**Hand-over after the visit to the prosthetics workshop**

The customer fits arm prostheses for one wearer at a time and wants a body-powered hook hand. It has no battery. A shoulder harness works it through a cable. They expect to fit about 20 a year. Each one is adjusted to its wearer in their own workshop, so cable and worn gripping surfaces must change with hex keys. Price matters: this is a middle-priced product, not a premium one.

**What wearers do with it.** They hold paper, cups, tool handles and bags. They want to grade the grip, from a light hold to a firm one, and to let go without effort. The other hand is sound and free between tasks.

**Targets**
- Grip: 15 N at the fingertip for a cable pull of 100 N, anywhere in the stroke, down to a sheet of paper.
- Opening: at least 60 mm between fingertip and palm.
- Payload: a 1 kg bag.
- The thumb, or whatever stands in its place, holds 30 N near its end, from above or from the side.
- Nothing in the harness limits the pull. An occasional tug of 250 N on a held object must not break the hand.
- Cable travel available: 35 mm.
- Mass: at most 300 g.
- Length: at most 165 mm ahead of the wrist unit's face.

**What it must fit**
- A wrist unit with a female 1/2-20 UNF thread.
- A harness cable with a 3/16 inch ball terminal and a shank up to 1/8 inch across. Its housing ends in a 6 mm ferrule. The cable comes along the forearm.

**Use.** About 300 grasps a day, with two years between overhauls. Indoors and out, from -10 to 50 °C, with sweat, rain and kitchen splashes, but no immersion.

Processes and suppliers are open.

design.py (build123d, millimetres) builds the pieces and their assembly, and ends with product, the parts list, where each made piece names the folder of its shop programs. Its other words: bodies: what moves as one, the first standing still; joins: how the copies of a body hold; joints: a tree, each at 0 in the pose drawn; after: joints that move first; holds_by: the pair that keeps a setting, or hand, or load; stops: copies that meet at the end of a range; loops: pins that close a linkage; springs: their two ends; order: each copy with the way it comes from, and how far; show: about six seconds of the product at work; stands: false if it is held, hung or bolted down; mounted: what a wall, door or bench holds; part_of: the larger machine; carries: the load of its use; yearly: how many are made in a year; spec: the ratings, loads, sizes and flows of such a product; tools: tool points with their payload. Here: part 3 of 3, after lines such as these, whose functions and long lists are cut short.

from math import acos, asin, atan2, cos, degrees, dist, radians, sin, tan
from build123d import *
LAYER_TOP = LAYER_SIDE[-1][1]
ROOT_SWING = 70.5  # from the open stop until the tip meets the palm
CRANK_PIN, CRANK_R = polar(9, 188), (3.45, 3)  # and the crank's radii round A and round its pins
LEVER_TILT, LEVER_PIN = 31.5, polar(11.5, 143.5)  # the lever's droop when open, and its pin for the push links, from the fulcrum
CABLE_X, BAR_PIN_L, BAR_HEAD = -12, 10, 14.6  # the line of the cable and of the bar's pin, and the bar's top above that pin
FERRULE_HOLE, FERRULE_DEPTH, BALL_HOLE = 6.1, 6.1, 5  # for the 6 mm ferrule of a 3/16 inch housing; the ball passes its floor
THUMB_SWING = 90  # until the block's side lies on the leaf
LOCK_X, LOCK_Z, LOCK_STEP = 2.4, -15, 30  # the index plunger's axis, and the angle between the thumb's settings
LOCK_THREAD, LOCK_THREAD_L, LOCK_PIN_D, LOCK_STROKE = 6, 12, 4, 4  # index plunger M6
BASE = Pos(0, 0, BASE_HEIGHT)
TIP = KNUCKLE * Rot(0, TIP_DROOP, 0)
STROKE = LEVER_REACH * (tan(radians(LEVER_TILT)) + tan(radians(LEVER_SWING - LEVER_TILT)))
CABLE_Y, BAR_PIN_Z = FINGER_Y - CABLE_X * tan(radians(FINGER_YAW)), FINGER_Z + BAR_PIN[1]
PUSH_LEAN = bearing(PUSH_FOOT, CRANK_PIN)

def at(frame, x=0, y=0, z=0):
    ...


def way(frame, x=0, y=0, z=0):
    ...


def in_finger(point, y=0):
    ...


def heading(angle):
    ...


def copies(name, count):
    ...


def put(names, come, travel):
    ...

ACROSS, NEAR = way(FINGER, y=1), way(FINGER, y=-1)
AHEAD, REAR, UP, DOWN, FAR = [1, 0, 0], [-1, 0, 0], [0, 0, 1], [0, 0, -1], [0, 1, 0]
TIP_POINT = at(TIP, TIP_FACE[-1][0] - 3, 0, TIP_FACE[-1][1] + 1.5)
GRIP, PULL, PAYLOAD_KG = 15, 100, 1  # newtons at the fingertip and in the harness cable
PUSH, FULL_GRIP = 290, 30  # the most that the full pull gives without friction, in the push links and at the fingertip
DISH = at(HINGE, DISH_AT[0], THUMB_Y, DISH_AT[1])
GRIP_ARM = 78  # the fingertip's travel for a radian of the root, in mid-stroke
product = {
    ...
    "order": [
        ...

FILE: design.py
        {"group": "thumb", "steps": [
            {"put": ["Thumb-1"]},
            put(copies("Thumb insert", 2), REAR, 12),
            put("Thumb block-1", REAR, 10),
            put(copies("Thumb screw", 2), REAR, 20),
            put("Lock insert-1", FAR, 15)]},
        {"group": "leaf", "steps": [
            {"put": ["Hinge leaf-1"]},
            put("Lock plate-1", REAR, 25)]},
        {"group": "bar", "steps": [
            {"put": ["Pull bar-1"]},
            put("Slide block-1", heading(0), 15),
            put("Bar pin-1", NEAR, 15),
            put("Ball plate-1", REAR, 12)]},
        {"group": "spring", "steps": [
            {"put": ["Spring guide-1"]},
            put("Return spring-1", DOWN, 70)]},
        {"group": "slide", "steps": [
            {"put": ["Middle layer-1"]},
            put("Stop insert-1", [0, -1, 0], 15),
            put("Retainer insert-1", REAR, 10),
            put("@spring", DOWN, 70),
            put("@bar", DOWN, 45),
            put("Stop nut-1", [0, -1, 0], 12),
            put("Stop screw-1", [0, -1, 0], 18)]},  # it now holds the bar against the spring
        {"group": "back", "steps": [
            {"put": ["Back plate-1"]},
            put("Wrist stud-1", AHEAD, 25),
            put(copies("Stud screw", 3), REAR, 20)]},
        {"group": "retainer", "steps": [
            {"put": ["Housing retainer-1"]},
            put("Ferrule screw-1", REAR, 15)]},
        {"put": ["Front plate-1"]},
        put(copies("Stack nut", 4), AHEAD, 10),
        put("@leaf", AHEAD, 10),
        put(copies("Leaf nut", 4), AHEAD, 15),
        put(copies("Leaf screw", 4), REAR, 20),
        put("@thumb", AHEAD, 25),
        put("Hinge pin-1", UP, 45),
        put(["Lock body-1", "Lock pin-1"], FAR, 20),
        put("@palm", heading(LEVER_TILT), 35),
        put(copies("Support screw", 4), REAR, 25),
        put("@slide", heading(180 + LEVER_TILT), 25),  # the slide block enters the lever's fork
        put(copies("Stack pin", 2), REAR, 20),
        put("@back", REAR, 15),
        put(copies("Stack screw", 4), REAR, 30),
        put("@retainer", REAR, 25),
        put("Retainer screw-1", REAR, 15),
    ],
    "show": [
        {"move": {"lock": LOCK_STROKE}, "seconds": 0.2},
        {"move": {"thumb T": LOCK_STEP}, "seconds": 0.6},
        {"move": {"lock": 0}, "seconds": 0.2},
        {"move": {"pull": STROKE}, "seconds": 1.5},
        {"move": {"pull": 0}, "seconds": 1},
        {"move": {"lock": LOCK_STROKE}, "seconds": 0.2},
        {"move": {"thumb T": THUMB_SWING, "pull": STROKE * 0.6}, "seconds": 1.2},
        {"move": {"thumb T": 0, "pull": 0}, "seconds": 1.2},
        {"move": {"lock": 0}, "seconds": 0.2},
    ],
    "tools": [{"on": "Tip pad-1", "at": TIP_POINT, "payload_kg": PAYLOAD_KG}],
    # With the arm hanging, a bag's handle lies in the finger and draws it against the harness or the open stop; with the arm level, it hangs on the thumb
    "carries": [{"on": ["Tip pad-1"], "newtons": 9.81 * PAYLOAD_KG, "way": AHEAD}, {"on": ["Thumb-1"], "newtons": 9.81 * PAYLOAD_KG}],
    "spec": {
        "size": [160, None, 170],
        "grams": 220,
        "mates": [["Wrist stud-1", "1/2-20"]],
        "work": [{"drive": "pull", "by": "arm", "out": "root A", "travel": ROOT_SWING, "newtons": GRIP * GRIP_ARM, "rated": PULL}],
        "loads": [
            {"joint": "pull", "newtons": PULL},
            {"on": "Housing retainer-1", "newtons": PULL, "way": DOWN, "at": at(BASE, CABLE_X + BALL_HOLE / 2, CABLE_Y, LAYER_TOP - FERRULE_DEPTH)},
            {"on": "Crank-1", "newtons": PUSH, "way": heading(PUSH_LEAN), "at": in_finger(CRANK_PIN)},
            {"on": "Tip pad-1", "newtons": FULL_GRIP, "way": way(TIP, z=1), "at": TIP_POINT},
            {"on": "Thumb-1", "newtons": FULL_GRIP, "way": DOWN, "at": DISH},
            {"on": "Thumb-1", "newtons": FULL_GRIP, "way": [0, -1, 0], "at": DISH}],
    },
    "stands": False,
    "mounted": ["Wrist stud-1"],
    "part_of": "prosthetic arm",
}
